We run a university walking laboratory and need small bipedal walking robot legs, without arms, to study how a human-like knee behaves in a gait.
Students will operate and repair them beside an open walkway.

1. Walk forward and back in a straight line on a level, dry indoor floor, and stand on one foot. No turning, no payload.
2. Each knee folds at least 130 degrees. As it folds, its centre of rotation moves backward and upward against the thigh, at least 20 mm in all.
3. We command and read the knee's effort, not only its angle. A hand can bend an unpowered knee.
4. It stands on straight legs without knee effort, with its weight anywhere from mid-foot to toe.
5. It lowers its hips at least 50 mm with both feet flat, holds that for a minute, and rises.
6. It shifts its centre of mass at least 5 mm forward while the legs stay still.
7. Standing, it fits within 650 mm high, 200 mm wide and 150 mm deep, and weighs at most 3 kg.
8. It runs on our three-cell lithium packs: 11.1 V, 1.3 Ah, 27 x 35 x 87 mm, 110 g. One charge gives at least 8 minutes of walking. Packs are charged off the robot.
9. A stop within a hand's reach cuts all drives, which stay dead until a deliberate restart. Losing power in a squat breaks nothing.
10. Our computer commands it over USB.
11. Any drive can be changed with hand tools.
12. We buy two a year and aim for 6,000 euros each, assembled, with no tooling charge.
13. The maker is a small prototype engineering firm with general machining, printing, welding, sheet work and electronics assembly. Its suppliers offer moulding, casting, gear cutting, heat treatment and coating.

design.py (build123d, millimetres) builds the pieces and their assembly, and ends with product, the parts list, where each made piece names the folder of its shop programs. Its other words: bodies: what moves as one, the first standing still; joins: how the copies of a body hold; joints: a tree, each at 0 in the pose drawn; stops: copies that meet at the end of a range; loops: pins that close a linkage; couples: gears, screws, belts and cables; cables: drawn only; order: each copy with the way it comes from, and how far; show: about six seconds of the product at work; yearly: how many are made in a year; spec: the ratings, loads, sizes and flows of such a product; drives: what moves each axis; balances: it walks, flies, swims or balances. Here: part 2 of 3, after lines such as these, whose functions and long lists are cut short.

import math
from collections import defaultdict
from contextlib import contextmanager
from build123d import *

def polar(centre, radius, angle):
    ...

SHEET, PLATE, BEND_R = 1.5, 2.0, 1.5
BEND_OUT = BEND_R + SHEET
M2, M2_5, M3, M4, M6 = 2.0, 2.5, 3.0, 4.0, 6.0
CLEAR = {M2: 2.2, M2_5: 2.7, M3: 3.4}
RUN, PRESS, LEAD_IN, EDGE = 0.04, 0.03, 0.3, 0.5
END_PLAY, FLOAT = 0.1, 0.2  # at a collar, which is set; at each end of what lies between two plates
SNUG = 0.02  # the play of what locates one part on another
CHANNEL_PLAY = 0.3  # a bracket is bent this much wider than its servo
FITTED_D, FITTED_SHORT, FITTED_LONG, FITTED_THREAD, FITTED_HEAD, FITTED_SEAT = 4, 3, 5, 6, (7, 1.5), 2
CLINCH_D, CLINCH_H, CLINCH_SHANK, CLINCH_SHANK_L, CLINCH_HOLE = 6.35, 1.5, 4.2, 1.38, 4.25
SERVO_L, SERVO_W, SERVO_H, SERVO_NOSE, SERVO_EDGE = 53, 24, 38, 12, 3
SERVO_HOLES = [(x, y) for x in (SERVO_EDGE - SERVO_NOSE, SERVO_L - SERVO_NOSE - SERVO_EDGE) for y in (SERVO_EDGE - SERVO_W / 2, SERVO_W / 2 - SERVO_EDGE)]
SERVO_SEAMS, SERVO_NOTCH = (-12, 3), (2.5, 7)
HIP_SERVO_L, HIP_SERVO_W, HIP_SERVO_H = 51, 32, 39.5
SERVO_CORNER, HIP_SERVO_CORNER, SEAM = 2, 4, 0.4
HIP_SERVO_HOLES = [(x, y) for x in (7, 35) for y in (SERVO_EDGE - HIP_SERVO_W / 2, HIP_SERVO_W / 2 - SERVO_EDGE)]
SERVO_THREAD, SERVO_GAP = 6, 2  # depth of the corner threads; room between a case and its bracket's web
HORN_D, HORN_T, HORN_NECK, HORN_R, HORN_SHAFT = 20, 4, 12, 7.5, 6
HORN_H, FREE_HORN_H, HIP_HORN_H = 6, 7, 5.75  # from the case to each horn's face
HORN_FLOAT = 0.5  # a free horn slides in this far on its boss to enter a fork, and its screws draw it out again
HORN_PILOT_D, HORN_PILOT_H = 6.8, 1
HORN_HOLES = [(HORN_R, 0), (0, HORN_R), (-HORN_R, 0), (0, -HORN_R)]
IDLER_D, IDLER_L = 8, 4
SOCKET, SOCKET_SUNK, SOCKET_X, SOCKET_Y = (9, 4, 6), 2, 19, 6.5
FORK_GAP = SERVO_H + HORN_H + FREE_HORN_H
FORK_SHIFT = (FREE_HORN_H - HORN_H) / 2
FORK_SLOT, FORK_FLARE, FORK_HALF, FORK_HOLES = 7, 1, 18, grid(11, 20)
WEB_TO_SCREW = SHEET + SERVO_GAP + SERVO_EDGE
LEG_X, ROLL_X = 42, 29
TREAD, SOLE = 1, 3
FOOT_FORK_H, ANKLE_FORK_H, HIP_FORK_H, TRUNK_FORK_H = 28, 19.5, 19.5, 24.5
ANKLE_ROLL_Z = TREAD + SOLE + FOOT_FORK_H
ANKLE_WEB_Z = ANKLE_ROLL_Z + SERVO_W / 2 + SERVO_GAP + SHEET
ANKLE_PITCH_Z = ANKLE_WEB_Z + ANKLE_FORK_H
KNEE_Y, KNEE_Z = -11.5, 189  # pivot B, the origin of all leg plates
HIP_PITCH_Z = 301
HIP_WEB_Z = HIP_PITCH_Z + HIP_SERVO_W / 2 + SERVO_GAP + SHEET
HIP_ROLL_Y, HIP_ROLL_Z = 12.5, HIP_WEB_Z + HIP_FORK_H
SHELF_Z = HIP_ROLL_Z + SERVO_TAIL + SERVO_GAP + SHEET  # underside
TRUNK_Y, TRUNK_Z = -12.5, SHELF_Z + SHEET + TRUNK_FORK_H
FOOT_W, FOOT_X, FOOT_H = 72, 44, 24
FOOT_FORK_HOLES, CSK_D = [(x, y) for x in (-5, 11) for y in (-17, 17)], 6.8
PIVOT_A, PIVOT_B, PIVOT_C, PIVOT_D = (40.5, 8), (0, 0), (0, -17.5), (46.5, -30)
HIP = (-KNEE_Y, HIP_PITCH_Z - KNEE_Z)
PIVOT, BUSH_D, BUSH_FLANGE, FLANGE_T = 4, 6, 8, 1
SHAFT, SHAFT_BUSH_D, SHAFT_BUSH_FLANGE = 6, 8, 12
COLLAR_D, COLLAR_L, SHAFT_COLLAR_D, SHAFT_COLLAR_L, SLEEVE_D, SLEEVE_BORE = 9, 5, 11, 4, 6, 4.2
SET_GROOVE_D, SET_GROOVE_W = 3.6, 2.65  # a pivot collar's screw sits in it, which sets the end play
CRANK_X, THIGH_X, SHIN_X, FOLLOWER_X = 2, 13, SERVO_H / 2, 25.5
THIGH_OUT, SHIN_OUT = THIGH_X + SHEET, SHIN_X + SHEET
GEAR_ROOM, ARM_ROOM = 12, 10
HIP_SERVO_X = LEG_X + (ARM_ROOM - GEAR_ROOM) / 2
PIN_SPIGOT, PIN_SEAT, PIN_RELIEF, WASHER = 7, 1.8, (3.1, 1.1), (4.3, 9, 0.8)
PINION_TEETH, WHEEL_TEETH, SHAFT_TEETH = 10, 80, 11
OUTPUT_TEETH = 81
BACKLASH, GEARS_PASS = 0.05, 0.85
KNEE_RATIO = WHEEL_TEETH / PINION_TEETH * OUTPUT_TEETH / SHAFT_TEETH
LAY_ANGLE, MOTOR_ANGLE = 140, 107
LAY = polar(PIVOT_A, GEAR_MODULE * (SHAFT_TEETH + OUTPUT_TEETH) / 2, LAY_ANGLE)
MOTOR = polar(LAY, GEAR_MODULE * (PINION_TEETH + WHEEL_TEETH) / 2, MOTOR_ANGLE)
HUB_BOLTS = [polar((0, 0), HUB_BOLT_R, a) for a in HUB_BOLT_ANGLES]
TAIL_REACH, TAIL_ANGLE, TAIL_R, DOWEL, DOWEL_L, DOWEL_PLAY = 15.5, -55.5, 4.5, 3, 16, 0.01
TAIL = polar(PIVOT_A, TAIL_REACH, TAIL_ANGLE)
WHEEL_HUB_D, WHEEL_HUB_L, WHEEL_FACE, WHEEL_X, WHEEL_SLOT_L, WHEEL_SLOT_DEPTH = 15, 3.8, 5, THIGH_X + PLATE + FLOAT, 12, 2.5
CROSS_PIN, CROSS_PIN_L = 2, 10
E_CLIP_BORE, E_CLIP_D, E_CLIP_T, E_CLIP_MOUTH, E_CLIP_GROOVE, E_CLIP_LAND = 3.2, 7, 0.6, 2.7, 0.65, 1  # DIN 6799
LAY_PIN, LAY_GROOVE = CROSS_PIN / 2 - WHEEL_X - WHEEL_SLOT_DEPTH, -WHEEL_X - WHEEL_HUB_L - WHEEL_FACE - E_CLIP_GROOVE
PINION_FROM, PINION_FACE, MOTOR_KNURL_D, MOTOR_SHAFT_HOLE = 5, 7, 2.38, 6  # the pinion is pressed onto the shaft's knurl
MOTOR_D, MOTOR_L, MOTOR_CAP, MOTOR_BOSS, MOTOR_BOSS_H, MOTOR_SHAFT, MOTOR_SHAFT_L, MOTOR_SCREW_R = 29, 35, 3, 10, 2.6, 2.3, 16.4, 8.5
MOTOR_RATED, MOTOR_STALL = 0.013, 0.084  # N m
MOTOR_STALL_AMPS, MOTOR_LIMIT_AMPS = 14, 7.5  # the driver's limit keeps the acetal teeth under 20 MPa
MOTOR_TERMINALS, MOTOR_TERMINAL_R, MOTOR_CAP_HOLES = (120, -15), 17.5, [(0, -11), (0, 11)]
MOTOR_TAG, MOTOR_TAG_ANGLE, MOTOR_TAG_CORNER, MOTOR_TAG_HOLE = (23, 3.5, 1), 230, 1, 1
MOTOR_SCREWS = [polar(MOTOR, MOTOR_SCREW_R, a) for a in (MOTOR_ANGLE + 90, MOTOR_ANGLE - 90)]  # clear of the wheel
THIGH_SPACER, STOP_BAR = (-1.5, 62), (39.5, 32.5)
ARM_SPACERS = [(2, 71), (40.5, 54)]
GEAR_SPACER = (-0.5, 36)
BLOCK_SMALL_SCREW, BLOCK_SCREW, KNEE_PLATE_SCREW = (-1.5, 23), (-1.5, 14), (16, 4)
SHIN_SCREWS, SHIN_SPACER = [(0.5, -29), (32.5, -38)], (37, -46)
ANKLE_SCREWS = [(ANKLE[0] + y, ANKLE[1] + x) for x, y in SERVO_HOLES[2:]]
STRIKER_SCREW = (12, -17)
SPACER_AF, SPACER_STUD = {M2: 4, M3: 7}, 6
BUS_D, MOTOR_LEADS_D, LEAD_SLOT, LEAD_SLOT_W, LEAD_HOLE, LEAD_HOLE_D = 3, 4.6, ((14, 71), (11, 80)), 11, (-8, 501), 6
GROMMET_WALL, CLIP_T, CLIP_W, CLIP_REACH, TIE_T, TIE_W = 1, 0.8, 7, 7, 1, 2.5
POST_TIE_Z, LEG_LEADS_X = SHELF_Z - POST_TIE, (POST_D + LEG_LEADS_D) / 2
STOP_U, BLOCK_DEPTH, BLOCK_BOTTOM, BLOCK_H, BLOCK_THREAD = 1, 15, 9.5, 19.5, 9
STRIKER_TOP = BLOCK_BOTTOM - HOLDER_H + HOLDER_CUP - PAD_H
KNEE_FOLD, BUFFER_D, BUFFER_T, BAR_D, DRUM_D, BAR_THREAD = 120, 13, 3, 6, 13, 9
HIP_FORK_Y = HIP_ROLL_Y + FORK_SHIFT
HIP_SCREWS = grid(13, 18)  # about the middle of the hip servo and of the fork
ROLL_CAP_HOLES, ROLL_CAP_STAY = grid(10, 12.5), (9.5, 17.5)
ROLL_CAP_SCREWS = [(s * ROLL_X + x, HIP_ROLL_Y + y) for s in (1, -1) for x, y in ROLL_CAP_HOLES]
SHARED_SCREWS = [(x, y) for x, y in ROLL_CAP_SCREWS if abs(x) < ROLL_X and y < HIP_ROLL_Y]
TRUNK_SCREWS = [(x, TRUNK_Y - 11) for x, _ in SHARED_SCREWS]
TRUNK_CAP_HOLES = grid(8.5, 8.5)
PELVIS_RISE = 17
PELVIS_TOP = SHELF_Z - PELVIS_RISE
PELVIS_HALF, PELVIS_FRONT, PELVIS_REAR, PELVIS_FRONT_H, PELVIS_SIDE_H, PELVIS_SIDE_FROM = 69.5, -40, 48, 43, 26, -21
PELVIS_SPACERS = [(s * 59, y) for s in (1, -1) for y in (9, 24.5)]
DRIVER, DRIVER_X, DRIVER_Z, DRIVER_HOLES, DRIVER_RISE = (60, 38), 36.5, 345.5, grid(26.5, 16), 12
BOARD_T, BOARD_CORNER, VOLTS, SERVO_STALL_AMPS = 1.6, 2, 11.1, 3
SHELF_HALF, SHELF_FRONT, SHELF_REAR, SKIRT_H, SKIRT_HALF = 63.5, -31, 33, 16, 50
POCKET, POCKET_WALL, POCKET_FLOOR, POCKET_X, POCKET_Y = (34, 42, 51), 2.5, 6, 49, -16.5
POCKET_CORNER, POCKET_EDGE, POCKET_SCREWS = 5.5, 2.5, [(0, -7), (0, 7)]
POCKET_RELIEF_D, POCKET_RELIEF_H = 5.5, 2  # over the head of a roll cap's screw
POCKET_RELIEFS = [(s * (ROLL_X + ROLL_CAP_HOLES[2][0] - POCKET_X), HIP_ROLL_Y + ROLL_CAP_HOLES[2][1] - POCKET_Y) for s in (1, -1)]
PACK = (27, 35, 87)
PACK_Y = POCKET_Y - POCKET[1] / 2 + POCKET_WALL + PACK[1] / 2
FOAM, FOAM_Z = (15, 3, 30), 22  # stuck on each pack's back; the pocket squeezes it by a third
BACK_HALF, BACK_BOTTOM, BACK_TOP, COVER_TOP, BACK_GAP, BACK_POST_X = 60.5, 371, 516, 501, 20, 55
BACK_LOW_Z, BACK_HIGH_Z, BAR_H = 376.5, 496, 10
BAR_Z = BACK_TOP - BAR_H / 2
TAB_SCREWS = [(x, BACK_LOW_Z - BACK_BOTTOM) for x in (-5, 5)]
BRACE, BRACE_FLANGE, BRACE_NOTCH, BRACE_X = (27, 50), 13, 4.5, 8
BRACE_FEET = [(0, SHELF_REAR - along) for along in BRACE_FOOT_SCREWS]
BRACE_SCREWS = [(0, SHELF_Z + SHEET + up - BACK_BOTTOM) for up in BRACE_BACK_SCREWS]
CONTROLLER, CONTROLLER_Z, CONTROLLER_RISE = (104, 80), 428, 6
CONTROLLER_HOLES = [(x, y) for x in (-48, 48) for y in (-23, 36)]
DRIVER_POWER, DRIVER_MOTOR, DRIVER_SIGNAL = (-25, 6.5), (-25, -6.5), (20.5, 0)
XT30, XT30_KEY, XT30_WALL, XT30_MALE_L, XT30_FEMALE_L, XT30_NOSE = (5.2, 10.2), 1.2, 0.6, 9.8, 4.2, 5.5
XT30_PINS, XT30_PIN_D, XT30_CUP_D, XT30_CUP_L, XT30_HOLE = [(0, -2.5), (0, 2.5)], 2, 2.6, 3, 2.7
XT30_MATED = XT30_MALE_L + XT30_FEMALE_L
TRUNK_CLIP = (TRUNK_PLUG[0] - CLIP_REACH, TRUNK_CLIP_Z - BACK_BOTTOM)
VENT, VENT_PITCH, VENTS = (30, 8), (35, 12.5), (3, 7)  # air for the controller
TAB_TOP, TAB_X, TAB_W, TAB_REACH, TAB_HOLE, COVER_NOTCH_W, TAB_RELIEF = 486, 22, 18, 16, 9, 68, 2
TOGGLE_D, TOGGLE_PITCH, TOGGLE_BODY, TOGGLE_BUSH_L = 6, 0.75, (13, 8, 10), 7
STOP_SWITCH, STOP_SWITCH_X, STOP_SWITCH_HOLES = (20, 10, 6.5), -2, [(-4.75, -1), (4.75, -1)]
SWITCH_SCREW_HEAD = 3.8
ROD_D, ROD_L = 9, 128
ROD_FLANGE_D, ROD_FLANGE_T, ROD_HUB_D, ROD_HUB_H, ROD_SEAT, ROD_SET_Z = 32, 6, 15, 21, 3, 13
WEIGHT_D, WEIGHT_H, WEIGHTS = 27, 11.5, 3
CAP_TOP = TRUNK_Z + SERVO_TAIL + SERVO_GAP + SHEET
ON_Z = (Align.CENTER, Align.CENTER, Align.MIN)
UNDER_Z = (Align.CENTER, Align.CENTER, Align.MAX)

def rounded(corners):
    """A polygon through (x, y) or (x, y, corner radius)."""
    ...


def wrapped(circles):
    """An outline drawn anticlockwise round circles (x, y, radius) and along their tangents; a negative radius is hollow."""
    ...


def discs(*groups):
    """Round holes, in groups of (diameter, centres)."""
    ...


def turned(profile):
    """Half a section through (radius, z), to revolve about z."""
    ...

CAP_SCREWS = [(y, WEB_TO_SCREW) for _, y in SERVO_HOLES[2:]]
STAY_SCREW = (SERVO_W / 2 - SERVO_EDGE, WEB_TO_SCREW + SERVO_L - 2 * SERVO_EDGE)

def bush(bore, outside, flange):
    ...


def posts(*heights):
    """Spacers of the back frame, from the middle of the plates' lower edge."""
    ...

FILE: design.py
def make_rear_cover():
    """Its outer face is z = 0. The notch lets a finger reach the switches, and a USB plug the controller between them."""
    top = TAB_TOP - BACK_BOTTOM
    root = top - BEND_OUT - TAB_RELIEF
    tab = rounded([(root, 0), (top, 0, BEND_OUT), (top, TAB_REACH), (top - SHEET, TAB_REACH), (top - SHEET, SHEET, BEND_R), (root, SHEET)])
    with BuildPart() as part:
        with BuildSketch():
            RectangleRounded(2 * BACK_HALF, COVER_TOP - BACK_BOTTOM, 3, align=(Align.CENTER, Align.MIN))
            with Locations((0, root)):
                RectangleRounded(COVER_NOTCH_W, COVER_TOP - BACK_BOTTOM, 1, align=(Align.CENTER, Align.MIN), mode=Mode.SUBTRACT)
            with Locations((0, CONTROLLER_Z - BACK_BOTTOM)), GridLocations(*VENT_PITCH, *VENTS):
                SlotOverall(*VENT, mode=Mode.SUBTRACT)
        extrude(amount=SHEET)
        for s in (1, -1):
            extrude(Plane.YZ.offset(s * TAB_X) * tab, TAB_W / 2, both=True)
        fillet(part.edges().filter_by(Axis.Y).group_by(Axis.Z)[-1], 2)
        extrude(discs((CLEAR[M3], posts(BACK_LOW_Z, BACK_HIGH_Z))), SHEET, mode=Mode.SUBTRACT)
        extrude(Plane.XZ.offset(-top) * discs((TOGGLE_D + 0.3, [(s * TAB_X, TAB_HOLE) for s in (1, -1)])), SHEET, mode=Mode.SUBTRACT)
    return part.part


def make_top_bar():
    with BuildPart() as part:
        with BuildSketch():
            RectangleRounded(2 * BACK_HALF, BAR_H, 3)
        extrude(amount=SHEET)
        extrude(discs((CLEAR[M3], [(s * BACK_POST_X, 0) for s in (1, -1)])), SHEET, mode=Mode.SUBTRACT)
        with Locations(*[(STOP_SWITCH_X + x, 1 + z, SHEET) for x, z in STOP_SWITCH_HOLES]):
            CounterSinkHole(CLEAR[M2] / 2, SWITCH_SCREW_HEAD / 2, SHEET, 90)
    return part.part


def make_battery_pocket():
    with BuildPart() as part:
        with BuildSketch():
            RectangleRounded(*POCKET[:2], POCKET_EDGE)
        extrude(amount=POCKET[2])
        with BuildSketch(Plane.XY.offset(POCKET_FLOOR)):
            RectangleRounded(POCKET[0] - 2 * POCKET_WALL, POCKET[1] - 2 * POCKET_WALL, POCKET_CORNER)
        extrude(amount=POCKET[2], mode=Mode.SUBTRACT)
        extrude(discs((M2, POCKET_SCREWS)), POCKET_FLOOR, mode=Mode.SUBTRACT)
        extrude(discs((POCKET_RELIEF_D, POCKET_RELIEFS)), POCKET_RELIEF_H, mode=Mode.SUBTRACT)
    return part.part


def board(size, holes):
    with BuildPart() as part:
        with BuildSketch():
            RectangleRounded(*size, BOARD_CORNER)
        extrude(amount=BOARD_T)
        extrude(discs((CLEAR[M2], holes)), BOARD_T, mode=Mode.SUBTRACT)
    return part.part


def make_knee_driver():
    with BuildPart() as part:
        add(board(DRIVER, DRIVER_HOLES))
        extrude(discs((XT30_HOLE, [(x, y + pin) for x, y in (DRIVER_POWER, DRIVER_MOTOR) for _, pin in XT30_PINS])), BOARD_T, mode=Mode.SUBTRACT)
    return part.part


def make_controller():
    return board(CONTROLLER, CONTROLLER_HOLES)


# ---------------------------------------------------------------- trunk weight
def make_rod_hub():
    with BuildPart() as part:
        Cylinder(ROD_FLANGE_D / 2, ROD_FLANGE_T, align=ON_Z)
        Cylinder(ROD_HUB_D / 2, ROD_HUB_H, align=ON_Z)
        with Locations((0, 0, ROD_SEAT)):
            Cylinder(ROD_D / 2, ROD_HUB_H, align=ON_Z, mode=Mode.SUBTRACT)
        extrude(discs((M2, TRUNK_CAP_HOLES)), ROD_FLANGE_T, mode=Mode.SUBTRACT)
        with Locations(Location((0, 0, ROD_SET_Z), (0, 90, 0))):
            Cylinder(M3 / 2, ROD_HUB_D, align=ON_Z, mode=Mode.SUBTRACT)
    return part.part


def make_rod():
    with BuildPart() as part:
        Cylinder((ROD_D - RUN) / 2, ROD_L, align=ON_Z)
        chamfer(part.edges().filter_by(GeomType.CIRCLE), EDGE)
    return part.part


def make_weight():
    with BuildPart() as part:
        Cylinder(WEIGHT_D / 2, WEIGHT_H)
        chamfer(part.edges().filter_by(GeomType.CIRCLE), EDGE)
        Hole(ROD_D / 2)
        with Locations(Rotation(0, 90, 0)):
            Cylinder(M3 / 2, WEIGHT_D, align=ON_Z, mode=Mode.SUBTRACT)  # set screw
    return part.part


# ---------------------------------------------------------------- bought units
def servo_case(length, width, height, corner, holes, sockets):
    with BuildPart() as part:
        with BuildSketch(Plane.XY.offset(-height / 2)):
            with Locations((length / 2 - SERVO_NOSE, 0)):
                RectangleRounded(length, width, corner)
        extrude(amount=height)
        chamfer(part.edges().filter_by(Plane.XY), EDGE)
        with BuildSketch(Plane.YZ.offset(-SERVO_NOSE)):
            with Locations((0, SERVO_SEAMS[0] + SERVO_NOTCH[0])):
                SlotOverall(*SERVO_NOTCH[::-1])
        extrude(amount=1, mode=Mode.SUBTRACT)
        with BuildSketch(*[Plane.XY.offset(z) for z in SERVO_SEAMS]):  # seams of the three-part case
            with Locations((length / 2 - SERVO_NOSE, 0)):
                Rectangle(length, width)
                RectangleRounded(length - 2 * SEAM, width - 2 * SEAM, corner - SEAM, mode=Mode.SUBTRACT)
        extrude(amount=SEAM, mode=Mode.SUBTRACT)
        for s in (1, -1):
            extrude(Plane.XY.offset(s * height / 2) * discs((M2, holes)), -s * SERVO_THREAD, mode=Mode.SUBTRACT)
        with Locations((0, 0, height / 2)):
            Cylinder(HORN_SHAFT / 2 + 0.03, 8, align=UNDER_Z, mode=Mode.SUBTRACT)
        with Locations((0, 0, -height / 2)):
            Cylinder(IDLER_D / 2 - 0.03, IDLER_L, align=UNDER_Z)
        with Locations(*sockets):
            Box(*SOCKET, align=ON_Z, mode=Mode.SUBTRACT)
    return part.part


SERVO_SOCKETS = [Location((SOCKET_X, s * SOCKET_Y, SOCKET_SUNK - SERVO_H / 2), (180, 0, 0)) for s in (1, -1)]
HIP_SERVO_SOCKETS = [Location((HIP_SERVO_L - SERVO_NOSE - SOCKET_SUNK, s * SOCKET_Y, -8), (0, 90, 0)) for s in (1, -1)]


def make_servo_case():
    return servo_case(SERVO_L, SERVO_W, SERVO_H, SERVO_CORNER, SERVO_HOLES, SERVO_SOCKETS)


def make_hip_servo_case():
    return servo_case(HIP_SERVO_L, HIP_SERVO_W, HIP_SERVO_H, HIP_SERVO_CORNER, HIP_SERVO_HOLES, HIP_SERVO_SOCKETS)


def make_servo_socket():
    with BuildPart() as part:
        Box(*SOCKET, align=ON_Z)
    return part.part


def horn(height, driven):
    """Its face is z = 0, and that high above the case."""
    with BuildPart() as part:
        Cylinder(HORN_D / 2, HORN_T, align=UNDER_Z)
        chamfer(part.edges().sort_by(Axis.Z)[-1], EDGE)
        Cylinder(HORN_PILOT_D / 2, HORN_PILOT_H, align=ON_Z)
        Cylinder(HORN_NECK / 2, height - (END_PLAY if driven else HORN_FLOAT), align=UNDER_Z)
        if driven:
            Cylinder(HORN_SHAFT / 2, height + 7.9, align=UNDER_Z)
            with Locations((0, 0, HORN_PILOT_H)):
                Hole(M3 / 2, 8)
        else:
            with Locations((0, 0, IDLER_L + HORN_FLOAT - height)):
                Cylinder(IDLER_D / 2, IDLER_L, align=UNDER_Z, mode=Mode.SUBTRACT)
        extrude(discs((M2, HORN_HOLES)), -HORN_T, mode=Mode.SUBTRACT)
    return part.part


def xt30_section(inset=0):
    """Two cut corners key it."""
    with BuildSketch() as sketch:
        Rectangle(XT30[0] - 2 * inset, XT30[1] - 2 * inset)
        chamfer(sketch.vertices().group_by(Axis.Y)[0], XT30_KEY - inset / 2)
    return sketch.sketch


def make_xt30_male():
    """The back of its shell is z = 0. Its pins are split, and spring into the female's bores."""
    floor = XT30_MALE_L - XT30_NOSE - FLOAT
    with BuildPart() as part:
        extrude(xt30_section(), XT30_MALE_L)
        extrude(Plane.XY.offset(floor) * xt30_section(XT30_WALL), XT30_MALE_L, mode=Mode.SUBTRACT)
        extrude(discs((XT30_PIN_D + PRESS, XT30_PINS)), XT30_MALE_L - EDGE)
        extrude(discs((XT30_CUP_D, XT30_PINS)), -XT30_CUP_L)
    return part.part


def make_xt30_female():
    """The back of its shell is z = 0."""
    with BuildPart() as part:
        extrude(xt30_section(), XT30_FEMALE_L)
        extrude(xt30_section(XT30_WALL + END_PLAY), XT30_FEMALE_L + XT30_NOSE)
        extrude(Plane.XY.offset(XT30_FEMALE_L) * discs((XT30_PIN_D, XT30_PINS)), XT30_NOSE, mode=Mode.SUBTRACT)
        extrude(discs((XT30_CUP_D, XT30_PINS)), -XT30_CUP_L)
    return part.part


def make_motor_can():
    """Its face is z = 0, with the shaft along +z."""
    with BuildPart() as part:
        Cylinder(MOTOR_D / 2 - 0.5, MOTOR_L, align=UNDER_Z)
        with Locations((0, 0, -7)):
            Cylinder(MOTOR_D / 2, MOTOR_L - 7, align=UNDER_Z)  # flux ring
        Cylinder(MOTOR_BOSS / 2 - 0.03, MOTOR_BOSS_H, align=ON_Z)
        Cylinder(MOTOR_SHAFT / 2 + 0.02, 30, mode=Mode.SUBTRACT)
        extrude(discs((M2_5, [(s * MOTOR_SCREW_R, 0) for s in (1, -1)])), -5, mode=Mode.SUBTRACT)
    return part.part


def make_motor_cap():
    """Brush holder and encoder, with a boss for each terminal and a flat tag on its rim."""
    reach, width, thick = MOTOR_TAG
    with BuildPart() as part:
        with BuildSketch():
            Circle(MOTOR_D / 2)
            for angle in MOTOR_TERMINALS:
                SlotCenterPoint(polar((0, 0), MOTOR_TERMINAL_R - 5, angle), polar((0, 0), MOTOR_TERMINAL_R - 2.5, angle), 5)
        extrude(amount=MOTOR_CAP)
        with BuildSketch(Plane.XY.offset(MOTOR_CAP / 2).rotated((0, 0, MOTOR_TAG_ANGLE))):
            RectangleRounded(reach, width, MOTOR_TAG_CORNER, align=(Align.MIN, Align.CENTER))
            with Locations((reach - width / 2, 0)):
                Circle(MOTOR_TAG_HOLE / 2, mode=Mode.SUBTRACT)
        extrude(amount=thick / 2, both=True)
        extrude(discs((M2, MOTOR_CAP_HOLES)), MOTOR_CAP, mode=Mode.SUBTRACT)
    return part.part


def make_motor_shaft():
    with BuildPart() as part:
        with Locations((0, 0, MOTOR_SHAFT_L)):
            Cylinder(MOTOR_SHAFT / 2, MOTOR_SHAFT_L + 14.9, align=UNDER_Z)
        chamfer(part.edges().sort_by(Axis.Z)[-1], LEAD_IN)
        with Locations((0, 0, PINION_FROM)):  # the knurl, drawn over its ridges
            Cylinder(MOTOR_KNURL_D / 2, PINION_FACE, align=ON_Z)
    return part.part


def make_pack():
    with BuildPart() as part:
        extrude(Plane.XZ * rounded([(-PACK[0] / 2, 0), (PACK[0] / 2, 0), (PACK[0] / 2, PACK[2], 12), (-PACK[0] / 2, PACK[2], 12)]), PACK[1] / 2, both=True)
        fillet([e for e in part.edges() if abs(e.center().Y) > 1 and e.center().Z > 1], 6)
    return part.part


def make_stop_switch():
    with BuildPart() as part:
        Box(*STOP_SWITCH, align=ON_Z)
        extrude(discs((CLEAR[M2], STOP_SWITCH_HOLES)), STOP_SWITCH[2], mode=Mode.SUBTRACT)
    return part.part


def make_stop_lever():
    top = STOP_SWITCH[1] / 2
    with BuildPart() as part:
        with BuildSketch(Plane.XY.offset(1)):
            add(rounded([(-9, top), (-5, top), (14, top + 5.5), (14, top + 6.5), (-9, top + 1)]))
            with Locations((15, top + 6.5)):
                Circle(2.4)
        extrude(amount=4.5)
    return part.part


def panel_switch(handle_d, handle_l):
    """Its shoulder is z = 0."""
    with BuildPart() as part:
        Box(*TOGGLE_BODY, align=UNDER_Z)
        Box(10, 0.8, TOGGLE_BODY[2] + 4, align=UNDER_Z)
        Cylinder(TOGGLE_D / 2, TOGGLE_BUSH_L, align=ON_Z)
        Cylinder(handle_d / 2, TOGGLE_BUSH_L + handle_l, align=ON_Z)
    return part.part


def collar(bore, outside, length, screw):
    with BuildPart() as part:
        Cylinder(outside / 2, length, align=ON_Z)
        chamfer(part.edges().filter_by(GeomType.CIRCLE), 0.4)
        Hole(bore / 2)
        with Locations(Location((0, 0, length / 2), (0, 90, 0))):
            Cylinder(screw / 2, outside, align=ON_Z, mode=Mode.SUBTRACT)
    return part.part


def spacer(size, length, stud=0):
    with BuildPart() as part:
        with BuildSketch():
            RegularPolygon(SPACER_AF[size] / 2, 6, major_radius=False)
        extrude(amount=length)
        with Locations((0, 0, length)):
            Cylinder(size / 2, length / 2 if stud else length, align=UNDER_Z, mode=Mode.SUBTRACT)
        if stud:
            Cylinder(size / 2, stud, align=UNDER_Z)
    return part.part


def pan_screw(size, length):
    head, high = {M2: (4, 1.6), M2_5: (5, 2.1), M3: (5.6, 2.4)}[size]
    with BuildPart() as part:
        revolve(turned([(0, -length), (size / 2, -length), (size / 2, 0), (head / 2, 0), (head / 2, high, 0.55 * high), (0, high)]), Axis.Z)
        with Locations((0, 0, high)):
            for turn in (0, 90):
                Box(head / 2, size / 5, high / 2, rotation=(0, 0, turn), align=UNDER_Z, mode=Mode.SUBTRACT)
    return part.part


def socket_screw(profile, key, top):
    with BuildPart() as part:
        revolve(turned(profile), Axis.Z)
        with BuildSketch(Plane.XY.offset(top)):
            RegularPolygon(key / 2, 6, major_radius=False)
        extrude(amount=-0.6 * key, mode=Mode.SUBTRACT)
    return part.part


def set_screw(size, length):
    return socket_screw([(0, -length), (0.375 * size, -length), (size / 2, 0.12 * size - length), (size / 2, 0), (0, 0)], size / 2, 0)


def cap_screw(length):
    return socket_screw([(0, -length), (M2_5 / 2, -length), (M2_5 / 2, 0), (2.25, 0), (2.25, 2.5), (0, 2.5)], 2, 2.5)


def sunk_screw(length):
    return socket_screw([(0, -length), (M3 / 2, -length), (M3 / 2, -1.86), (3.36, 0), (0, 0)], 2, 0)


def horn_screw(length):
    return socket_screw([(0, -length), (M3 / 2, -length), (M3 / 2, 0), (2.85, 0), (2.85, 0.4), (1.4, 1.65), (0, 1.65)], 2, 1.65)


def fitted_screw(shoulder):
    (head, high), r, end = FITTED_HEAD, (FITTED_D - SNUG) / 2, -shoulder - FITTED_THREAD
    return socket_screw([(0, end), (M3 / 2, end), (M3 / 2, -shoulder), (r - LEAD_IN, -shoulder), (r, LEAD_IN - shoulder), (r, 0), (head / 2, 0),
                         (head / 2, high, EDGE), (0, high)], 2, high)


def nut(size, flats, high):
    with BuildPart() as part:
        with BuildSketch():
            RegularPolygon(flats / 2, 6, major_radius=False)
            Circle(size / 2, mode=Mode.SUBTRACT)
        extrude(amount=high)
    return part.part


def make_switch_screw():
    head = SWITCH_SCREW_HEAD / 2
    with BuildPart() as part:
        revolve(turned([(0, -10), (M2 / 2, -10), (M2 / 2, M2 / 2 - head), (head, 0), (0, 0)]), Axis.Z)
        for turn in (0, 90):
            Box(head, M2 / 5, 0.8, rotation=(0, 0, turn), align=UNDER_Z, mode=Mode.SUBTRACT)
    return part.part


def clinch_nut(size):
    """Its body stands on z = 0; the knurled ring under it bites into the sheet."""
    with BuildPart() as part:
        Cylinder(CLINCH_D / 2, CLINCH_H, align=ON_Z)
        Cylinder(CLINCH_HOLE / 2 + 0.04, CLINCH_SHANK_L / 2, align=UNDER_Z)
        Cylinder(CLINCH_SHANK / 2, CLINCH_SHANK_L, align=UNDER_Z)
        Hole(size / 2)
    return part.part


def make_washer():
    with BuildPart() as part:
        Cylinder(WASHER[1] / 2, WASHER[2], align=ON_Z)
        Hole(WASHER[0] / 2)
    return part.part


def dowel(size, length):
    with BuildPart() as part:
        Cylinder(size / 2, length, align=ON_Z)
        chamfer(part.edges().filter_by(GeomType.CIRCLE), size / 10)
    return part.part


def make_e_clip():
    """Its mouth is toward +x."""
    with BuildPart() as part:
        with BuildSketch():
            Circle(E_CLIP_D / 2)
            Circle(E_CLIP_BORE / 2, mode=Mode.SUBTRACT)
            Rectangle(E_CLIP_D, E_CLIP_MOUTH, align=(Align.MIN, Align.CENTER), mode=Mode.SUBTRACT)
        extrude(amount=E_CLIP_T)
    return part.part


def make_foam_pad():
    with BuildPart() as part:
        Box(*FOAM)
    return part.part


def grommet(opening):
    """It lines an opening in a sheet that lies on z = 0."""
    with BuildPart() as part:
        extrude(opening, SHEET)
        with BuildSketch(Plane.XY.offset(-GROMMET_WALL), Plane.XY.offset(SHEET)):
            add(opening)
            offset(amount=GROMMET_WALL)
        extrude(amount=GROMMET_WALL)
        with BuildSketch():
            add(opening)
            offset(amount=-GROMMET_WALL)
        extrude(amount=SHEET + GROMMET_WALL, both=True, mode=Mode.SUBTRACT)
    return part.part


def make_cable_clip():
    """A P-clip; the origin is under its screw."""
    loop = (CLIP_REACH, BUS_D / 2 + CLIP_T)
    with BuildPart() as part:
        with BuildSketch(Plane.XZ):
            with Locations((-CLIP_W / 2, 0)):
                Rectangle(CLIP_REACH + CLIP_W / 2, 2 * CLIP_T, align=(Align.MIN, Align.MIN))
            with Locations(loop):
                Circle(BUS_D / 2 + CLIP_T)
                Circle(BUS_D / 2, mode=Mode.SUBTRACT)
        extrude(amount=CLIP_W / 2, both=True)
        Hole(CLEAR[M3] / 2)
    return part.part


def cable_tie(bundle, width=SPACER_AF[M3], core=SPACER_AF[M3] / math.cos(math.radians(30)), sides=(1,)):
    """Drawn tight round the core of a spacer or post at the origin, and the leads that lie along it, toward +x or on both sides."""
    reach = (width + bundle) / 2
    inside = [circle for s in sides for circle in ((0, 0, core / 2), (s * reach, 0, bundle / 2))]
    with BuildPart() as part:
        extrude(wrapped([(x, y, radius + TIE_T) for x, y, radius in inside]), TIE_W / 2, both=True)
        extrude(wrapped(inside), TIE_W / 2, both=True, mode=Mode.SUBTRACT)
        with Locations((reach + bundle / 2 + 2, 0, 0)):
            Box(3.5, 4.5, 4.5)
    return part.part


# ---------------------------------------------------------------- where everything stands, in the order of assembly
# Where only metal is near, screws, set screws and nuts get medium threadlocker. Screws that go into or through a plastic piece get none.
# It would crack the ABS feet: their sunk screws have a dry nylon patch, and are tightened to 0.2 N m over its drag (330 N, 12 MPa on the seat).
PLACES, BODIES = defaultdict(list), defaultdict(list, torso=[])
JOINS, JOINTS, LOOPS, COUPLES, STOPS, DRIVES, ORDER = [], [], [], [], [], [], []
BENCH = [ORDER]
X, Y, Z = Vector(1, 0, 0), Vector(0, 1, 0), Vector(0, 0, 1)


def frame(origin, z, x):
    return Plane(origin=origin, x_dir=x, z_dir=z).location


def copy(name, place, body):
    PLACES[name].append(place)
    BODIES[body].append(f"{name}-{len(PLACES[name])}")
    return BODIES[body][-1]


def step(copies, way, travel=70):
    moves = {"path": way} if isinstance(way, list) else {"from": [round(v, 4) for v in way], "travel": travel}
    BENCH[-1].append({"put": copies, **(moves if BENCH[-1] else {})})


def put(name, place, body, way=Z, travel=70):
    step([label := copy(name, place, body)], way, travel)
    return label


def fit(name, places, body, travel=20, pressed_in=None):
    """Screws, bushes and collars: each comes in along its own z."""
    labels, ways = [], defaultdict(list)
    for place in places:
        labels.append(copy(name, place, body))
        ways[tuple(round(v, 4) + 0 for v in Plane(place).z_dir)].append(labels[-1])
        JOINS.extend([[labels[-1], pressed_in, "press"]] if pressed_in else [])
    for way, copies in ways.items():
        step(copies, way, travel)
    return labels


@contextmanager
def aside(name, way, travel=120):
    """What is built aside first, and then comes in as one."""
    BENCH.append([])
    yield
    steps = BENCH.pop()
    BENCH[-1].append({"group": name, "steps": steps})
    step([f"@{name}"], way, travel)


def clinch(sheet, size, places, body):
    fit(f"Clinch nut M{size:g}", places, body, 5, pressed_in=sheet)


def tie(name, place, body, spacer):
    label = copy(name, place, body)
    BENCH[-1].append({"put": [label], "in_place": "tied"})
    JOINS.append([label, spacer, "tie"])


def hinge(name, on, moves, at, axis, span=None):
    JOINTS.append({"name": name, "type": "hinge", "on": on, "moves": moves, "at": list(at), "axis": list(axis), **({"range": span} if span else {})})


def on_ears(place, gap, holes):
    """Screws from outside through both ears of a channel."""
    return [place * frame((x, s * (gap / 2 + SHEET), z), Y * s, X) for s in (1, -1) for x, z in holes]


def on_face(place, z, holes, facing=1):
    return [place * frame((x, y, z), Z * facing, X) for x, y in holes]


# Peak is the stall torque, and rated a third of it. The ranges of driven joints are the controller's
SERVO_DRIVE = {"rated": 1.3, "peak": 4.0, "speed": 315}
HIP_SERVO_DRIVE = {"rated": 2.2, "peak": 6.5, "speed": 270}
# The knee's peak is at its driver's current limit. The controller keeps it to a sixth of its free speed, to spare the acetal teeth in a power cut.
# From that speed it begins to brake 30 degrees of crank before either stop, and meets the stop at 100 degrees a second
KNEE_DRIVE = {"rated": round(MOTOR_RATED * KNEE_RATIO * GEARS_PASS, 2), "speed": 300,
              "peak": round(MOTOR_STALL * MOTOR_LIMIT_AMPS / MOTOR_STALL_AMPS * KNEE_RATIO * GEARS_PASS, 2)}


def meshing(toward, wheel_turn, wheel_teeth, teeth):
    """How far a pinion is turned to mesh with its wheel; it lies that way from the wheel."""
    return toward + 180 + 180 / teeth + (toward - wheel_turn) * wheel_teeth / teeth


def add_servo(joint, place, case_body, horn_body, way=Z, hip=False):
    """A servo with its two sockets, its free horn and its horn's centre screw."""
    kind, half, horn_h, free_h = ("Hip servo", HIP_SERVO_H / 2, HIP_HORN_H, HIP_HORN_H) if hip else ("Servo", SERVO_H / 2, HORN_H, FREE_HORN_H)
    face = place * Pos(0, 0, half + horn_h)
    with aside(f"{joint} servo", way):
        unit = [copy(f"{kind} case", place, case_body), copy(f"{kind} horn", face, horn_body)]
        step(unit + [copy(f"{kind} socket", place * at, case_body) for at in (HIP_SERVO_SOCKETS if hip else SERVO_SOCKETS)], Z)
        fit(f"{kind} free horn", [place * Location((0, 0, -half - free_h), (180, 0, 0))], horn_body)
        fit("Horn screw", [] if hip else [face * Pos(0, 0, HORN_PILOT_H)], horn_body)  # at the hip it follows the arm
    DRIVES.append({"joint": joint, "by": unit, **(HIP_SERVO_DRIVE if hip else SERVO_DRIVE)})


def screw_to_horns(place, height, body):
    fit("Screw M2x6", on_ears(place, FORK_GAP, [(-HORN_R, height), (HORN_R, height), (0, height - HORN_R)]), body)

def screw_to_servo(place, width, holes, body):
    fit("Screw M2x6", on_ears(place, width + CHANNEL_PLAY, holes), body)


class Leg:
    """One leg; side is 1 for the left and -1 for the right. Across the leg, x counts outward from its middle."""

    def __init__(self, side):
        self.side, self.name, self.out, self.arm_spacers = side, "left" if side > 0 else "right", X * side, {}
        self.hip, self.thigh, self.crank, self.shin, self.ankle, self.foot = (f"{self.name} {b}" for b in ("hip", "thigh", "crank", "shin", "ankle", "foot"))
        self.follower, self.lay, self.rotor = (f"{self.name} {b}" for b in ("follower", "pinion shaft", "rotor"))
        self.hip_roll = frame((side * ROLL_X, HIP_ROLL_Y, HIP_ROLL_Z), -Y, Z)
        self.hip_pitch = frame((side * HIP_SERVO_X, 0, HIP_PITCH_Z), -self.out, Y)
        self.ankle_pitch = frame((side * LEG_X, 0, ANKLE_PITCH_Z), -self.out, Z)
        self.ankle_roll = frame((side * ROLL_X, 0, ANKLE_ROLL_Z), -Y, self.out)

    def point(self, uv, x=0):
        return Vector(self.side * (LEG_X + x), KNEE_Y + uv[0], KNEE_Z + uv[1])

    def at(self, uv, x, facing=1, turn=0):
        return frame(self.point(uv, x), self.out * facing, (0, *polar((0, 0), 1, turn)))

    def both(self, uvs, x, turn=0):
        return [self.at(uv, s * x, s, turn) for s in (1, -1) for uv in uvs]

    def flat(self, x, thickness, hand=1, uv=PIVOT_B):
        """A flat piece that begins x from the middle, on the outer (1) or inner (-1) hand."""
        return frame(self.point(uv, hand * (x + thickness / 2)) - X * thickness / 2, X, Y)

    def collars(self, places, body, large=False):
        kind, screw, long = ("Shaft collar", "Set screw M2.5x3", SHAFT_COLLAR_L) if large else ("Pivot collar", "Set screw M3x2.5", COLLAR_L)
        top = (SHAFT - RUN) / 2 + 3 if large else SET_GROOVE_D / 2 + 2.5
        fit(kind, places, body, 8)
        fit(screw, [p * frame((top, 0, long / 2), X, Y) for p in places], body, 6)

    def bolt(self, uvs, x, hand, body):
        """Fitted screws and nuts through a knee plate and the sheet that begins x from the middle."""
        fit(f"Fitted screw {FITTED_D}x{FITTED_SHORT}", [self.at(uv, hand * (x + SHEET + PLATE), hand) for uv in uvs], body)
        fit("Nut M3", [self.at(uv, hand * x, -hand) for uv in uvs], body, 8)

    def knee_plate(self, name, pin, pivot, x, hand, body, bush=None):
        """A knee plate with its stub pin."""
        with aside(f"{self.name} {name.lower()} {hand}", self.out * hand):
            plate = put(name, self.flat(x, PLATE, hand), body)
            fit(pin, [self.at(pivot, hand * (x + PLATE), hand)], body, pressed_in=plate)
            fit("Washer M4", [self.at(pivot, hand * x, -hand)], body, 8)
            fit("Nut M4", [self.at(pivot, hand * (x - WASHER[2]), -hand)], body, 8)
            if bush:
                fit("Pivot bush", [self.at(bush, hand * x, -hand)], body, pressed_in=plate)

    def build_crank(self):
        """Dowel and shaft C go in before the screws, so the two cranks are clamped in line."""
        body, hub = self.crank, self.at(PIVOT_A, 0, 1, TAIL_ANGLE)
        put("Input shaft", hub, body)
        for hand in (1, -1):
            if hand < 0:
                self.buffer = put("Buffer", self.at(TAIL, -BUFFER_T / 2), body, -self.out, 10)
            with aside(f"{self.name} crank {hand}", self.out * hand):
                plate = put("Crank", self.flat(CRANK_X, PLATE, hand), body)
                fit("Pivot bush", [self.at(PIVOT_C, hand * (CRANK_X + PLATE), hand)], body, pressed_in=plate)
            if hand > 0:
                with aside(f"{self.name} output gear", self.out):
                    self.output_gear = put("Output gear", hub * Pos(0, 0, CRANK_X + PLATE), body)
                    fit("Dowel", [self.at(TAIL, DOWEL_L - CRANK_X - PLATE, -1)], body, pressed_in=self.output_gear)
        self.striker = put("Striker", Location(self.point(PIVOT_C)), body, -Y)
        # Shaft C and its sleeves turn freely in the bushes of both crank and shin, and are listed with the shin
        put("Shaft C", self.at(PIVOT_C, 0), self.shin, self.out)
        fit("Cap screw M2.5x14", on_face(hub, -CRANK_X - PLATE, HUB_BOLTS, -1), body, 35)
        fit("Screw M3x12", [self.at(STRIKER_SCREW, CRANK_X + PLATE)], body)
        fit("Nut M3", [self.at(STRIKER_SCREW, -CRANK_X - PLATE, -1)], body)

    def thigh_side(self, hand):
        """A thigh plate with its bushes, its knee plate and the spacers for its hip arm."""
        body = self.thigh
        plate = put("Outer thigh plate" if hand > 0 else "Inner thigh plate", self.flat(THIGH_X, SHEET, hand), body)
        fit("Shaft bush", [self.at(PIVOT_A, hand * THIGH_OUT, hand)], body, pressed_in=plate)
        fit("Pivot bush", [self.at(LAY, THIGH_OUT if hand > 0 else -THIGH_X)], body, pressed_in=plate)
        spacers = ARM_SPACERS + [GEAR_SPACER] * (hand < 0)
        self.arm_spacers[hand] = fit(f"Spacer M3x{ARM_ROOM if hand > 0 else GEAR_ROOM}", [self.at(uv, hand * THIGH_OUT, hand, 90) for uv in spacers], body)
        fit("Screw M3x6", [self.at(uv, hand * THIGH_X, -hand) for uv in spacers], body)
        self.knee_plate("Thigh knee plate", "Pin B", PIVOT_B, THIGH_OUT, hand, body)
        self.bolt([KNEE_PLATE_SCREW], THIGH_X, hand, body)  # the block's fitted screw stands in its hole while this nut is tightened

    def thigh_screws(self, hand):
        fit(f"Fitted screw {FITTED_D}x{FITTED_SHORT}", [self.at(STOP_BAR, hand * THIGH_OUT, hand)], self.thigh)
        fit(f"Fitted screw {FITTED_D}x{FITTED_LONG}", [self.at(BLOCK_SCREW, hand * (THIGH_OUT + PLATE), hand)], self.thigh)
        fit("Screw M3x8", [self.at(THIGH_SPACER, hand * THIGH_OUT, hand)], self.thigh)
        fit("Screw M2x6", [self.at(BLOCK_SMALL_SCREW, hand * THIGH_OUT, hand)], self.thigh)

    def build_thigh(self):
        body, name = self.thigh, self.name
        self.thigh_side(-1)
        fit(f"Spacer M3x{2 * THIGH_X}", [self.at(THIGH_SPACER, -THIGH_X, 1, 90)], body)
        bar = put("Stop bar", self.at(STOP_BAR, 0), body, self.out)
        with aside(f"{name} stopper", self.out):
            under = self.point((STOP_U, BLOCK_BOTTOM))
            put("Stopper block", Location(under), body)
            holder = put("Stopper holder", Location(under), body, -Z)
            pad = put("Stopper pad", Location(self.point((STOP_U, STRIKER_TOP))), body, -Z)
            JOINS.append([pad, holder, "glue"])
        self.thigh_screws(-1)
        lay_turn = meshing(LAY_ANGLE, TAIL_ANGLE, OUTPUT_TEETH, SHAFT_TEETH)
        lay = put("Pinion shaft", self.at(LAY, 0, 1, lay_turn), self.lay, self.out)
        with aside(f"{name} cranks", self.out):
            self.build_crank()
        with aside(f"{name} outer thigh side", self.out):
            self.thigh_side(1)
        self.thigh_screws(1)
        self.collars([self.at(PIVOT_A, THIGH_OUT + FLANGE_T + END_PLAY)], self.crank, large=True)
        with aside(f"{name} motor", self.out):
            can, shaft = copy("Motor can", self.at(MOTOR, -THIGH_X, -1, MOTOR_ANGLE + 90), body), copy("Motor shaft", self.at(MOTOR, -THIGH_X, -1), self.rotor)
            step([can, shaft, copy("Motor cap", self.flat(MOTOR_L - THIGH_X, MOTOR_CAP, 1, MOTOR), body)], Z)
            seat = self.at(MOTOR, -THIGH_X - PINION_FROM, -1, meshing(MOTOR_ANGLE, lay_turn, WHEEL_TEETH, PINION_TEETH))
            pinion, = fit("Motor pinion", [seat], self.rotor, pressed_in=shaft)
        fit("Screw M2.5x5", [self.at(uv, -THIGH_OUT, -1) for uv in MOTOR_SCREWS], body)
        fit("Cross pin", [self.at(LAY, LAY_PIN, 1, lay_turn) * frame((CROSS_PIN_L / 2, 0, 0), -X, Y)], self.lay, 8)
        wheel, = fit("Acetal gear", [self.at(LAY, -WHEEL_X, -1, lay_turn)], self.lay)
        JOINS.append([put("E-clip", self.at(LAY, LAY_GROOVE, 1, 90), self.lay, -Z, 10), lay, "snap"])
        inner_face = -THIGH_OUT - GEAR_ROOM - SHEET
        with aside(f"{name} inner arm", -self.out):
            put("Inner arm", self.flat(THIGH_OUT + GEAR_ROOM, SHEET, -1), body)
            put("Slot grommet", self.flat(THIGH_OUT + GEAR_ROOM, SHEET, -1), body, -self.out, 5)
        put("Cable clip", self.at(ARM_SPACERS[1], inner_face, -1, 180), body, -self.out)
        fit("Screw M3x8", [self.at(ARM_SPACERS[1], inner_face - 2 * CLIP_T, -1)], body)
        fit("Screw M3x6", [self.at(uv, inner_face, -1) for uv in (ARM_SPACERS[0], GEAR_SPACER)], body)
        hinge(self.lay, body, self.lay, self.point(LAY), X)
        hinge(self.rotor, body, self.rotor, self.point(MOTOR), X)
        COUPLES.append({"follows": self.lay, "drive": f"{name} knee", "ratio": -OUTPUT_TEETH / SHAFT_TEETH, "between": [lay, self.output_gear]})
        COUPLES.append({"follows": self.rotor, "drive": self.lay, "ratio": -WHEEL_TEETH / PINION_TEETH, "between": [pinion, wheel]})
        STOPS.append({"joint": f"{name} knee", "at": 0, "between": [self.striker, pad]})
        STOPS.append({"joint": f"{name} knee", "at": KNEE_FOLD, "between": [self.buffer, bar]})
        DRIVES.append({"joint": f"{name} knee", "by": [can, shaft], **KNEE_DRIVE})

    def shin_side(self, hand):
        put("Shin plate", self.flat(SHIN_X, SHEET, hand), self.shin)
        self.knee_plate("Shin knee plate", "Pin D", PIVOT_D, SHIN_OUT, hand, self.shin, bush=PIVOT_C)
        self.bolt(SHIN_SCREWS, SHIN_X, hand, self.shin)

    def shin_screws(self, hand):
        fit("Screw M2x6", [self.at(uv, hand * SHIN_OUT, hand) for uv in ANKLE_SCREWS], self.shin)
        fit("Screw M3x8", [self.at(SHIN_SPACER, hand * SHIN_OUT, hand)], self.shin)

    def build_shin(self):
        """Shaft C already lies in the cranks. Its sleeves, the shin's two sides and its collars slide on from the ends, one at a time."""
        body = self.shin
        fit("Sleeve", self.both([PIVOT_C], CRANK_X + PLATE + FLANGE_T + FLOAT), body, 30)
        with aside(f"{self.name} shank", -self.out):
            self.shin_side(-1)
            add_servo(f"{self.name} ankle pitch", self.ankle_pitch, body, self.ankle, self.out)
            self.shin_spacer, = fit(f"Spacer M3x{SERVO_H}", [self.at(SHIN_SPACER, -SHIN_X, 1, 90)], body)
            self.shin_screws(-1)
        with aside(f"{self.name} outer shin side", self.out):
            self.shin_side(1)
        self.shin_screws(1)
        self.collars(self.both([PIVOT_C], SHIN_OUT + PLATE + END_PLAY), body)

    def close_knee(self):
        for hand, body in ((1, self.follower), (-1, f"{self.name} inner follower")):
            with aside(body, self.out * hand):
                link = put("Follower", self.flat(FOLLOWER_X, PLATE, hand), body)
                fit("Pivot bush", [self.at(uv, hand * FOLLOWER_X, -hand) for uv in (PIVOT_B, PIVOT_D)], body, pressed_in=link)
            hinge(body, self.thigh, body, self.point(PIVOT_B, hand * (FOLLOWER_X + PLATE / 2)), X, [0, 56])
            LOOPS.append({"between": [body, self.shin], "at": list(self.point(PIVOT_D, hand * (FOLLOWER_X + PLATE / 2))), "axis": list(X)})
        self.collars(self.both([PIVOT_B], FOLLOWER_X + PLATE + END_PLAY, 180), self.thigh)
        self.collars(self.both([PIVOT_D], FOLLOWER_X + PLATE + END_PLAY), self.shin)

    def build_ankle_and_foot(self):
        side, name = self.side, self.name
        cross = frame((side * (LEG_X + FORK_SHIFT), 0, ANKLE_WEB_Z), Z, Y)
        with aside(f"{name} ankle cross", -Z):
            bracket = frame((side * ROLL_X, 0, ANKLE_WEB_Z), -Z, self.out)
            clinch(put("Ankle bracket", bracket, self.ankle), M2, on_face(cross, -SHEET, FORK_HOLES, -1), self.ankle)
            put("Ankle fork", cross, self.ankle)
            fit("Screw M2x4", on_face(cross, SHEET, FORK_HOLES), self.ankle)
            add_servo(f"{name} ankle roll", self.ankle_roll, self.ankle, self.foot, -Z)
            screw_to_servo(bracket, SERVO_H, [(x, WEB_TO_SCREW) for x, _ in SERVO_HOLES[::2]], self.ankle)
        screw_to_horns(cross, ANKLE_FORK_H, self.ankle)
        under, sole = frame((side * ROLL_X, FORK_SHIFT, TREAD + SOLE), Z, self.out), Pos(side * FOOT_X, 0, TREAD)
        with aside(f"{name} foot fork", -Z):
            clinch(put("Foot fork", under, self.foot), M3, on_face(under, SHEET, FOOT_FORK_HOLES), self.foot)
        screw_to_horns(under, FOOT_FORK_H, self.foot)
        with aside(f"{name} sole", -Z):
            foot = put(f"{name.title()} foot", sole, self.foot)
            JOINS.extend([put(rubber, sole, self.foot, -Z), foot, "glue"] for rubber in ("Toe tread", "Heel tread"))
        fit("Sunk screw M3x6", on_face(under, -SOLE, FOOT_FORK_HOLES, -1), self.foot)  # dry, with their patch; no threadlocker

    def build(self):
        side, name = self.side, self.name
        top = frame((side * ROLL_X, HIP_FORK_Y, HIP_WEB_Z), Z, self.out)
        with aside(f"{name} leg", -Z):
            self.build_thigh()
            self.build_shin()
            self.close_knee()
            self.build_ankle_and_foot()
            with aside(f"{name} hip block", self.out):
                bracket = frame((side * HIP_SERVO_X, 0, HIP_WEB_Z), -Z, Y)
                webs = Pos(side * HIP_SERVO_X, HIP_FORK_Y, HIP_WEB_Z)
                clinch(put("Hip bracket", bracket, self.hip), M2, on_face(webs, -SHEET, HIP_SCREWS, -1), self.hip)
                put("Hip fork", top, self.hip)
                fit("Screw M2x4", on_face(webs, SHEET, HIP_SCREWS), self.hip)
                add_servo(f"{name} hip pitch", self.hip_pitch, self.hip, self.thigh, -Z, hip=True)
                screw_to_servo(bracket, HIP_SERVO_H, [(x, WEB_TO_SCREW) for x, _ in HIP_SERVO_HOLES[::2]], self.hip)
            fit("Screw M2x6", on_face(self.at(HIP, -THIGH_OUT - GEAR_ROOM, -1), SHEET, HORN_HOLES), self.thigh)
            fit("Horn screw", [self.at(HIP, -THIGH_OUT - GEAR_ROOM - HORN_PILOT_H, -1)], self.thigh)
            put("Outer arm", self.flat(THIGH_OUT + ARM_ROOM, SHEET), self.thigh, self.out)
            fit("Screw M3x6", [self.at(uv, THIGH_OUT + ARM_ROOM + SHEET) for uv in ARM_SPACERS], self.thigh)
            fit("Screw M2x6", on_face(self.at(HIP, THIGH_OUT + ARM_ROOM), SHEET, HORN_HOLES), self.thigh)
        screw_to_horns(top, HIP_FORK_H, self.hip)
        roll = Y * -side  # positive is outward
        hinge(f"{name} hip roll", "torso", self.hip, self.hip_roll.position, roll, [-20, 20])
        hinge(f"{name} hip pitch", self.hip, self.thigh, self.hip_pitch.position, X, [-90, 30])
        hinge(f"{name} knee", self.thigh, self.crank, self.point(PIVOT_A), X, [0, KNEE_FOLD])  # 147 degrees at the shin
        hinge(f"{name} pivot C", self.crank, self.shin, self.point(PIVOT_C), X, [0, 32])
        hinge(f"{name} ankle pitch", self.shin, self.ankle, self.ankle_pitch.position, X, [-60, 60])
        hinge(f"{name} ankle roll", self.ankle, self.foot, self.ankle_roll.position, roll, [-30, 30])

    def tie_leads(self):
        tie("Motor lead tie", self.at(ARM_SPACERS[0], -THIGH_OUT - GEAR_ROOM / 2, 1, 60), self.thigh, self.arm_spacers[-1][0])
        tie("Bus tie", self.at(SHIN_SPACER, -SHIN_X / 2, 1, 180), self.shin, self.shin_spacer)


LEGS = [Leg(1), Leg(-1)]
SHELF_TOP = SHELF_Z + SHEET
TRUNK_SERVO, TRUNK_BASE = frame((0, TRUNK_Y, TRUNK_Z), -X, Z), frame((FORK_SHIFT, TRUNK_Y, SHELF_TOP), Z, Y)
BACK = frame((0, SHELF_REAR + SHEET, BACK_BOTTOM), -Y, X)
DRIVER_Y = PELVIS_FRONT + SHEET + DRIVER_RISE + BOARD_T
DRIVERS = {leg.side: frame((leg.side * DRIVER_X, DRIVER_Y, DRIVER_Z), -Y, leg.out) for leg in LEGS}
CONTROLLER_PLACE = frame((0, SHELF_REAR + SHEET + CONTROLLER_RISE, CONTROLLER_Z), Y, -X)
COVER_Y = SHELF_REAR + SHEET + BACK_GAP
BAR_Y = SHELF_REAR - BACK_GAP
POST, PELVIS_UNDER, TRUNK_CLIP_PLACE = BRACE_FEET[0], PELVIS_TOP - SHEET, BACK * Pos(*TRUNK_CLIP, SHEET)
# The hip pitch servos' leads are clipped under the rear screws of the pelvis
HIP_CLIPS = {leg.side: frame((*at, PELVIS_UNDER), -Z, -leg.out) for leg, at in zip(LEGS, PELVIS_SPACERS[1::2])}
SWITCHES = {name: Pos(s * TAB_X, COVER_Y + SHEET - TAB_HOLE, TAB_TOP - SHEET) for name, s in (("Main switch", 1), ("Start button", -1))}
STOP_SWITCH_PLACE = frame((STOP_SWITCH_X, BAR_Y + STOP_SWITCH[2], BAR_Z + 1), -Y, X)


def build_hips():
    shelf = put("Shelf", Pos(0, 0, SHELF_TOP), "torso")
    clinch(shelf, M2, on_face(Pos(), SHELF_Z, TRUNK_SCREWS, -1), "torso")
    clinch(shelf, M3, on_face(BACK, 2 * SHEET, posts(BACK_LOW_Z) + TAB_SCREWS), "torso")
    with aside("brace", Z):
        brace = put("Back brace", frame((BRACE_X, SHELF_REAR, SHELF_TOP), -X, -Y), "torso")
        clinch(brace, M3, on_face(Pos(), SHELF_TOP + SHEET, BRACE_FEET[1:]) + on_face(BACK, 2 * SHEET, BRACE_SCREWS), "torso")
    fit("Screw M3x5", on_face(Pos(), SHELF_Z, BRACE_FEET[1:], -1), "torso")
    put("Tie post", Pos(*POST, SHELF_Z), "torso", -Z)
    fit("Screw M3x12", on_face(Pos(), SHELF_TOP + SHEET, [POST]), "torso")
    for leg in LEGS:
        cap = frame((leg.side * ROLL_X, HIP_ROLL_Y, SHELF_Z), -Z, X)
        with aside(f"{leg.name} roll drive", -Z):
            clinch(put("Roll cap" if leg.side > 0 else "Right roll cap", cap, "torso"), M2, on_face(cap, SHEET, ROLL_CAP_HOLES), "torso")
            add_servo(f"{leg.name} hip roll", leg.hip_roll, "torso", leg.hip, -leg.out)
            screw_to_servo(cap, SERVO_H, CAP_SCREWS, "torso")
            fit("Screw M2x6", on_ears(cap, SERVO_H + CHANNEL_PLAY, [(leg.side * STAY_SCREW[0], STAY_SCREW[1])])[:1], "torso")
        fit("Screw M2x4", on_face(Pos(), SHELF_TOP, [at for at in ROLL_CAP_SCREWS if at[0] * leg.side > 0 and at not in SHARED_SCREWS]), "torso")


def build_pelvis():
    plugs = []
    with aside("pelvis", [[0, 0, -12], [0, -120, 0]]):
        put("Pelvis shell", Pos(0, 0, PELVIS_TOP), "torso")
        for leg, place in zip(LEGS, DRIVERS.values()):
            fit(f"Spacer M2x{DRIVER_RISE}", on_face(place, BOARD_T + DRIVER_RISE, DRIVER_HOLES, -1), "torso")
            fit("Screw M2x6", on_face(place, BOARD_T + DRIVER_RISE + SHEET, DRIVER_HOLES), "torso")
            with aside(f"{leg.name} knee driver", Y, 100):
                driver = put("Knee driver", place, "torso")
                for at, socket, plug in ((DRIVER_POWER, "XT30 male", "XT30 female"), (DRIVER_MOTOR, "XT30 female", "XT30 male")):
                    half, = fit(socket, [place * frame(at, -Z, -X)], "torso")
                    JOINS.append([half, driver, "solder"])
                    plugs.append((plug, place * Pos(*at, -XT30_MATED), half))
            fit("Screw M2x6", on_face(place, 0, DRIVER_HOLES, -1), "torso")
        fit(f"Spacer M3x{PELVIS_RISE}", on_face(Pos(), PELVIS_TOP, PELVIS_SPACERS), "torso")
        fit("Screw M3x8", on_face(Pos(), PELVIS_UNDER, PELVIS_SPACERS[::2], -1), "torso")
        fit("Cable clip", HIP_CLIPS.values(), "torso")
        fit("Screw M3x12", [clip * Pos(0, 0, 2 * CLIP_T) for clip in HIP_CLIPS.values()], "torso")
    fit("Screw M3x8", on_face(Pos(), SHELF_TOP, PELVIS_SPACERS), "torso")
    for plug, place, half in plugs:
        JOINS.append([put(plug, place, "torso", Y, 10), half, "press"])


def build_trunk():
    cap = frame((0, TRUNK_Y, CAP_TOP), -Z, Y)
    put("Trunk fork", TRUNK_BASE, "torso")
    fit("Screw M2x4", on_face(Pos(), SHELF_TOP + SHEET, TRUNK_SCREWS), "torso")
    fit("Screw M2x6", on_face(Pos(), SHELF_TOP + SHEET, SHARED_SCREWS), "torso")
    with aside("trunk", Z):
        put("Trunk cap", cap, "trunk")
        hub = Pos(0, TRUNK_Y, CAP_TOP)
        put("Rod hub", hub * Rot(0, 0, 90), "trunk")
        fit("Screw M2x6", on_face(cap, SHEET, TRUNK_CAP_HOLES), "trunk")
        add_servo("trunk", TRUNK_SERVO, "trunk", "torso", -Z)
        screw_to_servo(cap, SERVO_H, CAP_SCREWS, "trunk")
        put("Rod", hub * Pos(0, 0, ROD_SEAT), "trunk")
        fit("Set screw M3x3", [hub * frame((0, (ROD_D - RUN) / 2 + 3, ROD_SET_Z), Y, X)], "trunk")
        for k in reversed(range(WEIGHTS)):
            ring = hub * Location((0, 0, ROD_SEAT + ROD_L - (k + 0.5) * WEIGHT_H), (0, 0, 90))
            put("Weight", ring, "trunk")
            fit("Set screw M3x8", [ring * frame(((ROD_D - RUN) / 2 + 8, 0, 0), X, Y)], "trunk")
    screw_to_horns(TRUNK_BASE, TRUNK_FORK_H, "torso")
    hinge("trunk", "torso", "trunk", TRUNK_SERVO.position, X, [-10, 45])  # the top bar is behind the rod
    for side in (1, -1):
        place = Pos(side * POCKET_X, POCKET_Y, SHELF_TOP)
        put("Battery pocket", place, "torso")
        fit("Screw M2x6", on_face(place, -SHEET, POCKET_SCREWS, -1), "torso")  # their tips stay well under the pack


def build_back():
    def upright(y, z=BACK_BOTTOM):
        return frame((0, y, z), -Y, X)

    with aside("back frame", Y):
        clinch(put("Back plate", BACK, "torso"), M3, on_face(BACK, 0, [TRUNK_CLIP], -1), "torso")
        fit("Cable clip", [TRUNK_CLIP_PLACE], "torso")
        fit("Screw M3x5", [TRUNK_CLIP_PLACE * Pos(0, 0, 2 * CLIP_T)], "torso")
        put("Round grommet", BACK * Pos(LEAD_HOLE[0], LEAD_HOLE[1] - BACK_BOTTOM), "torso", Y, 5)
        fit(f"Spacer M3x{BACK_GAP}", on_face(BACK, 0, posts(BACK_HIGH_Z), -1), "torso")
        fit("Screw M3x8", on_face(BACK, SHEET, posts(BACK_HIGH_Z)), "torso")
        fit(f"Spacer M3x{BACK_GAP}", on_face(BACK, SHEET, posts(BAR_Z)), "torso")
        fit("Screw M3x8", on_face(BACK, 0, posts(BAR_Z), -1), "torso")
        with aside("top bar", -Y):
            put("Top bar", upright(BAR_Y, BAR_Z), "torso")
            step([copy("Stop switch", STOP_SWITCH_PLACE, "torso"), copy("Stop lever", STOP_SWITCH_PLACE, "torso")], Y)
            fit("Switch screw", on_face(STOP_SWITCH_PLACE, STOP_SWITCH[2] + SHEET, STOP_SWITCH_HOLES), "torso")
            fit("Nut M2", on_face(STOP_SWITCH_PLACE, 0, STOP_SWITCH_HOLES, -1), "torso")
        fit("Screw M3x8", on_face(BACK, 2 * SHEET + BACK_GAP, posts(BAR_Z)), "torso")
        fit(f"Spacer M2x{CONTROLLER_RISE}", on_face(CONTROLLER_PLACE, -CONTROLLER_RISE, CONTROLLER_HOLES), "torso")
        fit("Screw M2x4", on_face(CONTROLLER_PLACE, -CONTROLLER_RISE - SHEET, CONTROLLER_HOLES, -1), "torso")
    fit("Screw M3x5", on_face(BACK, 0, TAB_SCREWS + BRACE_SCREWS, -1), "torso")
    put("Controller", CONTROLLER_PLACE, "torso", Y)
    fit("Screw M2x4", on_face(CONTROLLER_PLACE, BOARD_T, CONTROLLER_HOLES), "torso")
    fit(f"Stud spacer M3x{BACK_GAP}", on_face(BACK, 0, posts(BACK_LOW_Z), -1), "torso")
    with aside("cover", Y):
        put("Rear cover", upright(COVER_Y + SHEET), "torso")
        for name, place in SWITCHES.items():
            put(name, place, "torso", -Z, 25)
            fit("Switch nut", [place * Pos(0, 0, SHEET)], "torso")
    fit("Screw M3x8", on_face(upright(COVER_Y + SHEET), 0, posts(BACK_LOW_Z, BACK_HIGH_Z), -1), "torso")


def add_packs():
    for k, side in enumerate((1, -1), 1):
        place = Pos(side * POCKET_X, PACK_Y, SHELF_TOP + POCKET_FLOOR)
        with aside(f"pack {k}", Z):
            pack = put("Battery pack", place, "torso")
            JOINS.append([put("Foam pad", place * Pos(0, (PACK[1] + FOAM[1]) / 2, FOAM_Z), "torso", Y), pack, "glue"])
        JOINS.append([pack, f"Battery pocket-{k}", "rests"])  # its foam pad also grips the pocket by friction


build_hips()
build_trunk()
for leg in LEGS:
    leg.build()
build_pelvis()
build_back()
for leg in LEGS:
    leg.tie_leads()
tie("Post tie", Pos(*POST, POST_TIE_Z), "torso", "Tie post-1")
add_packs()
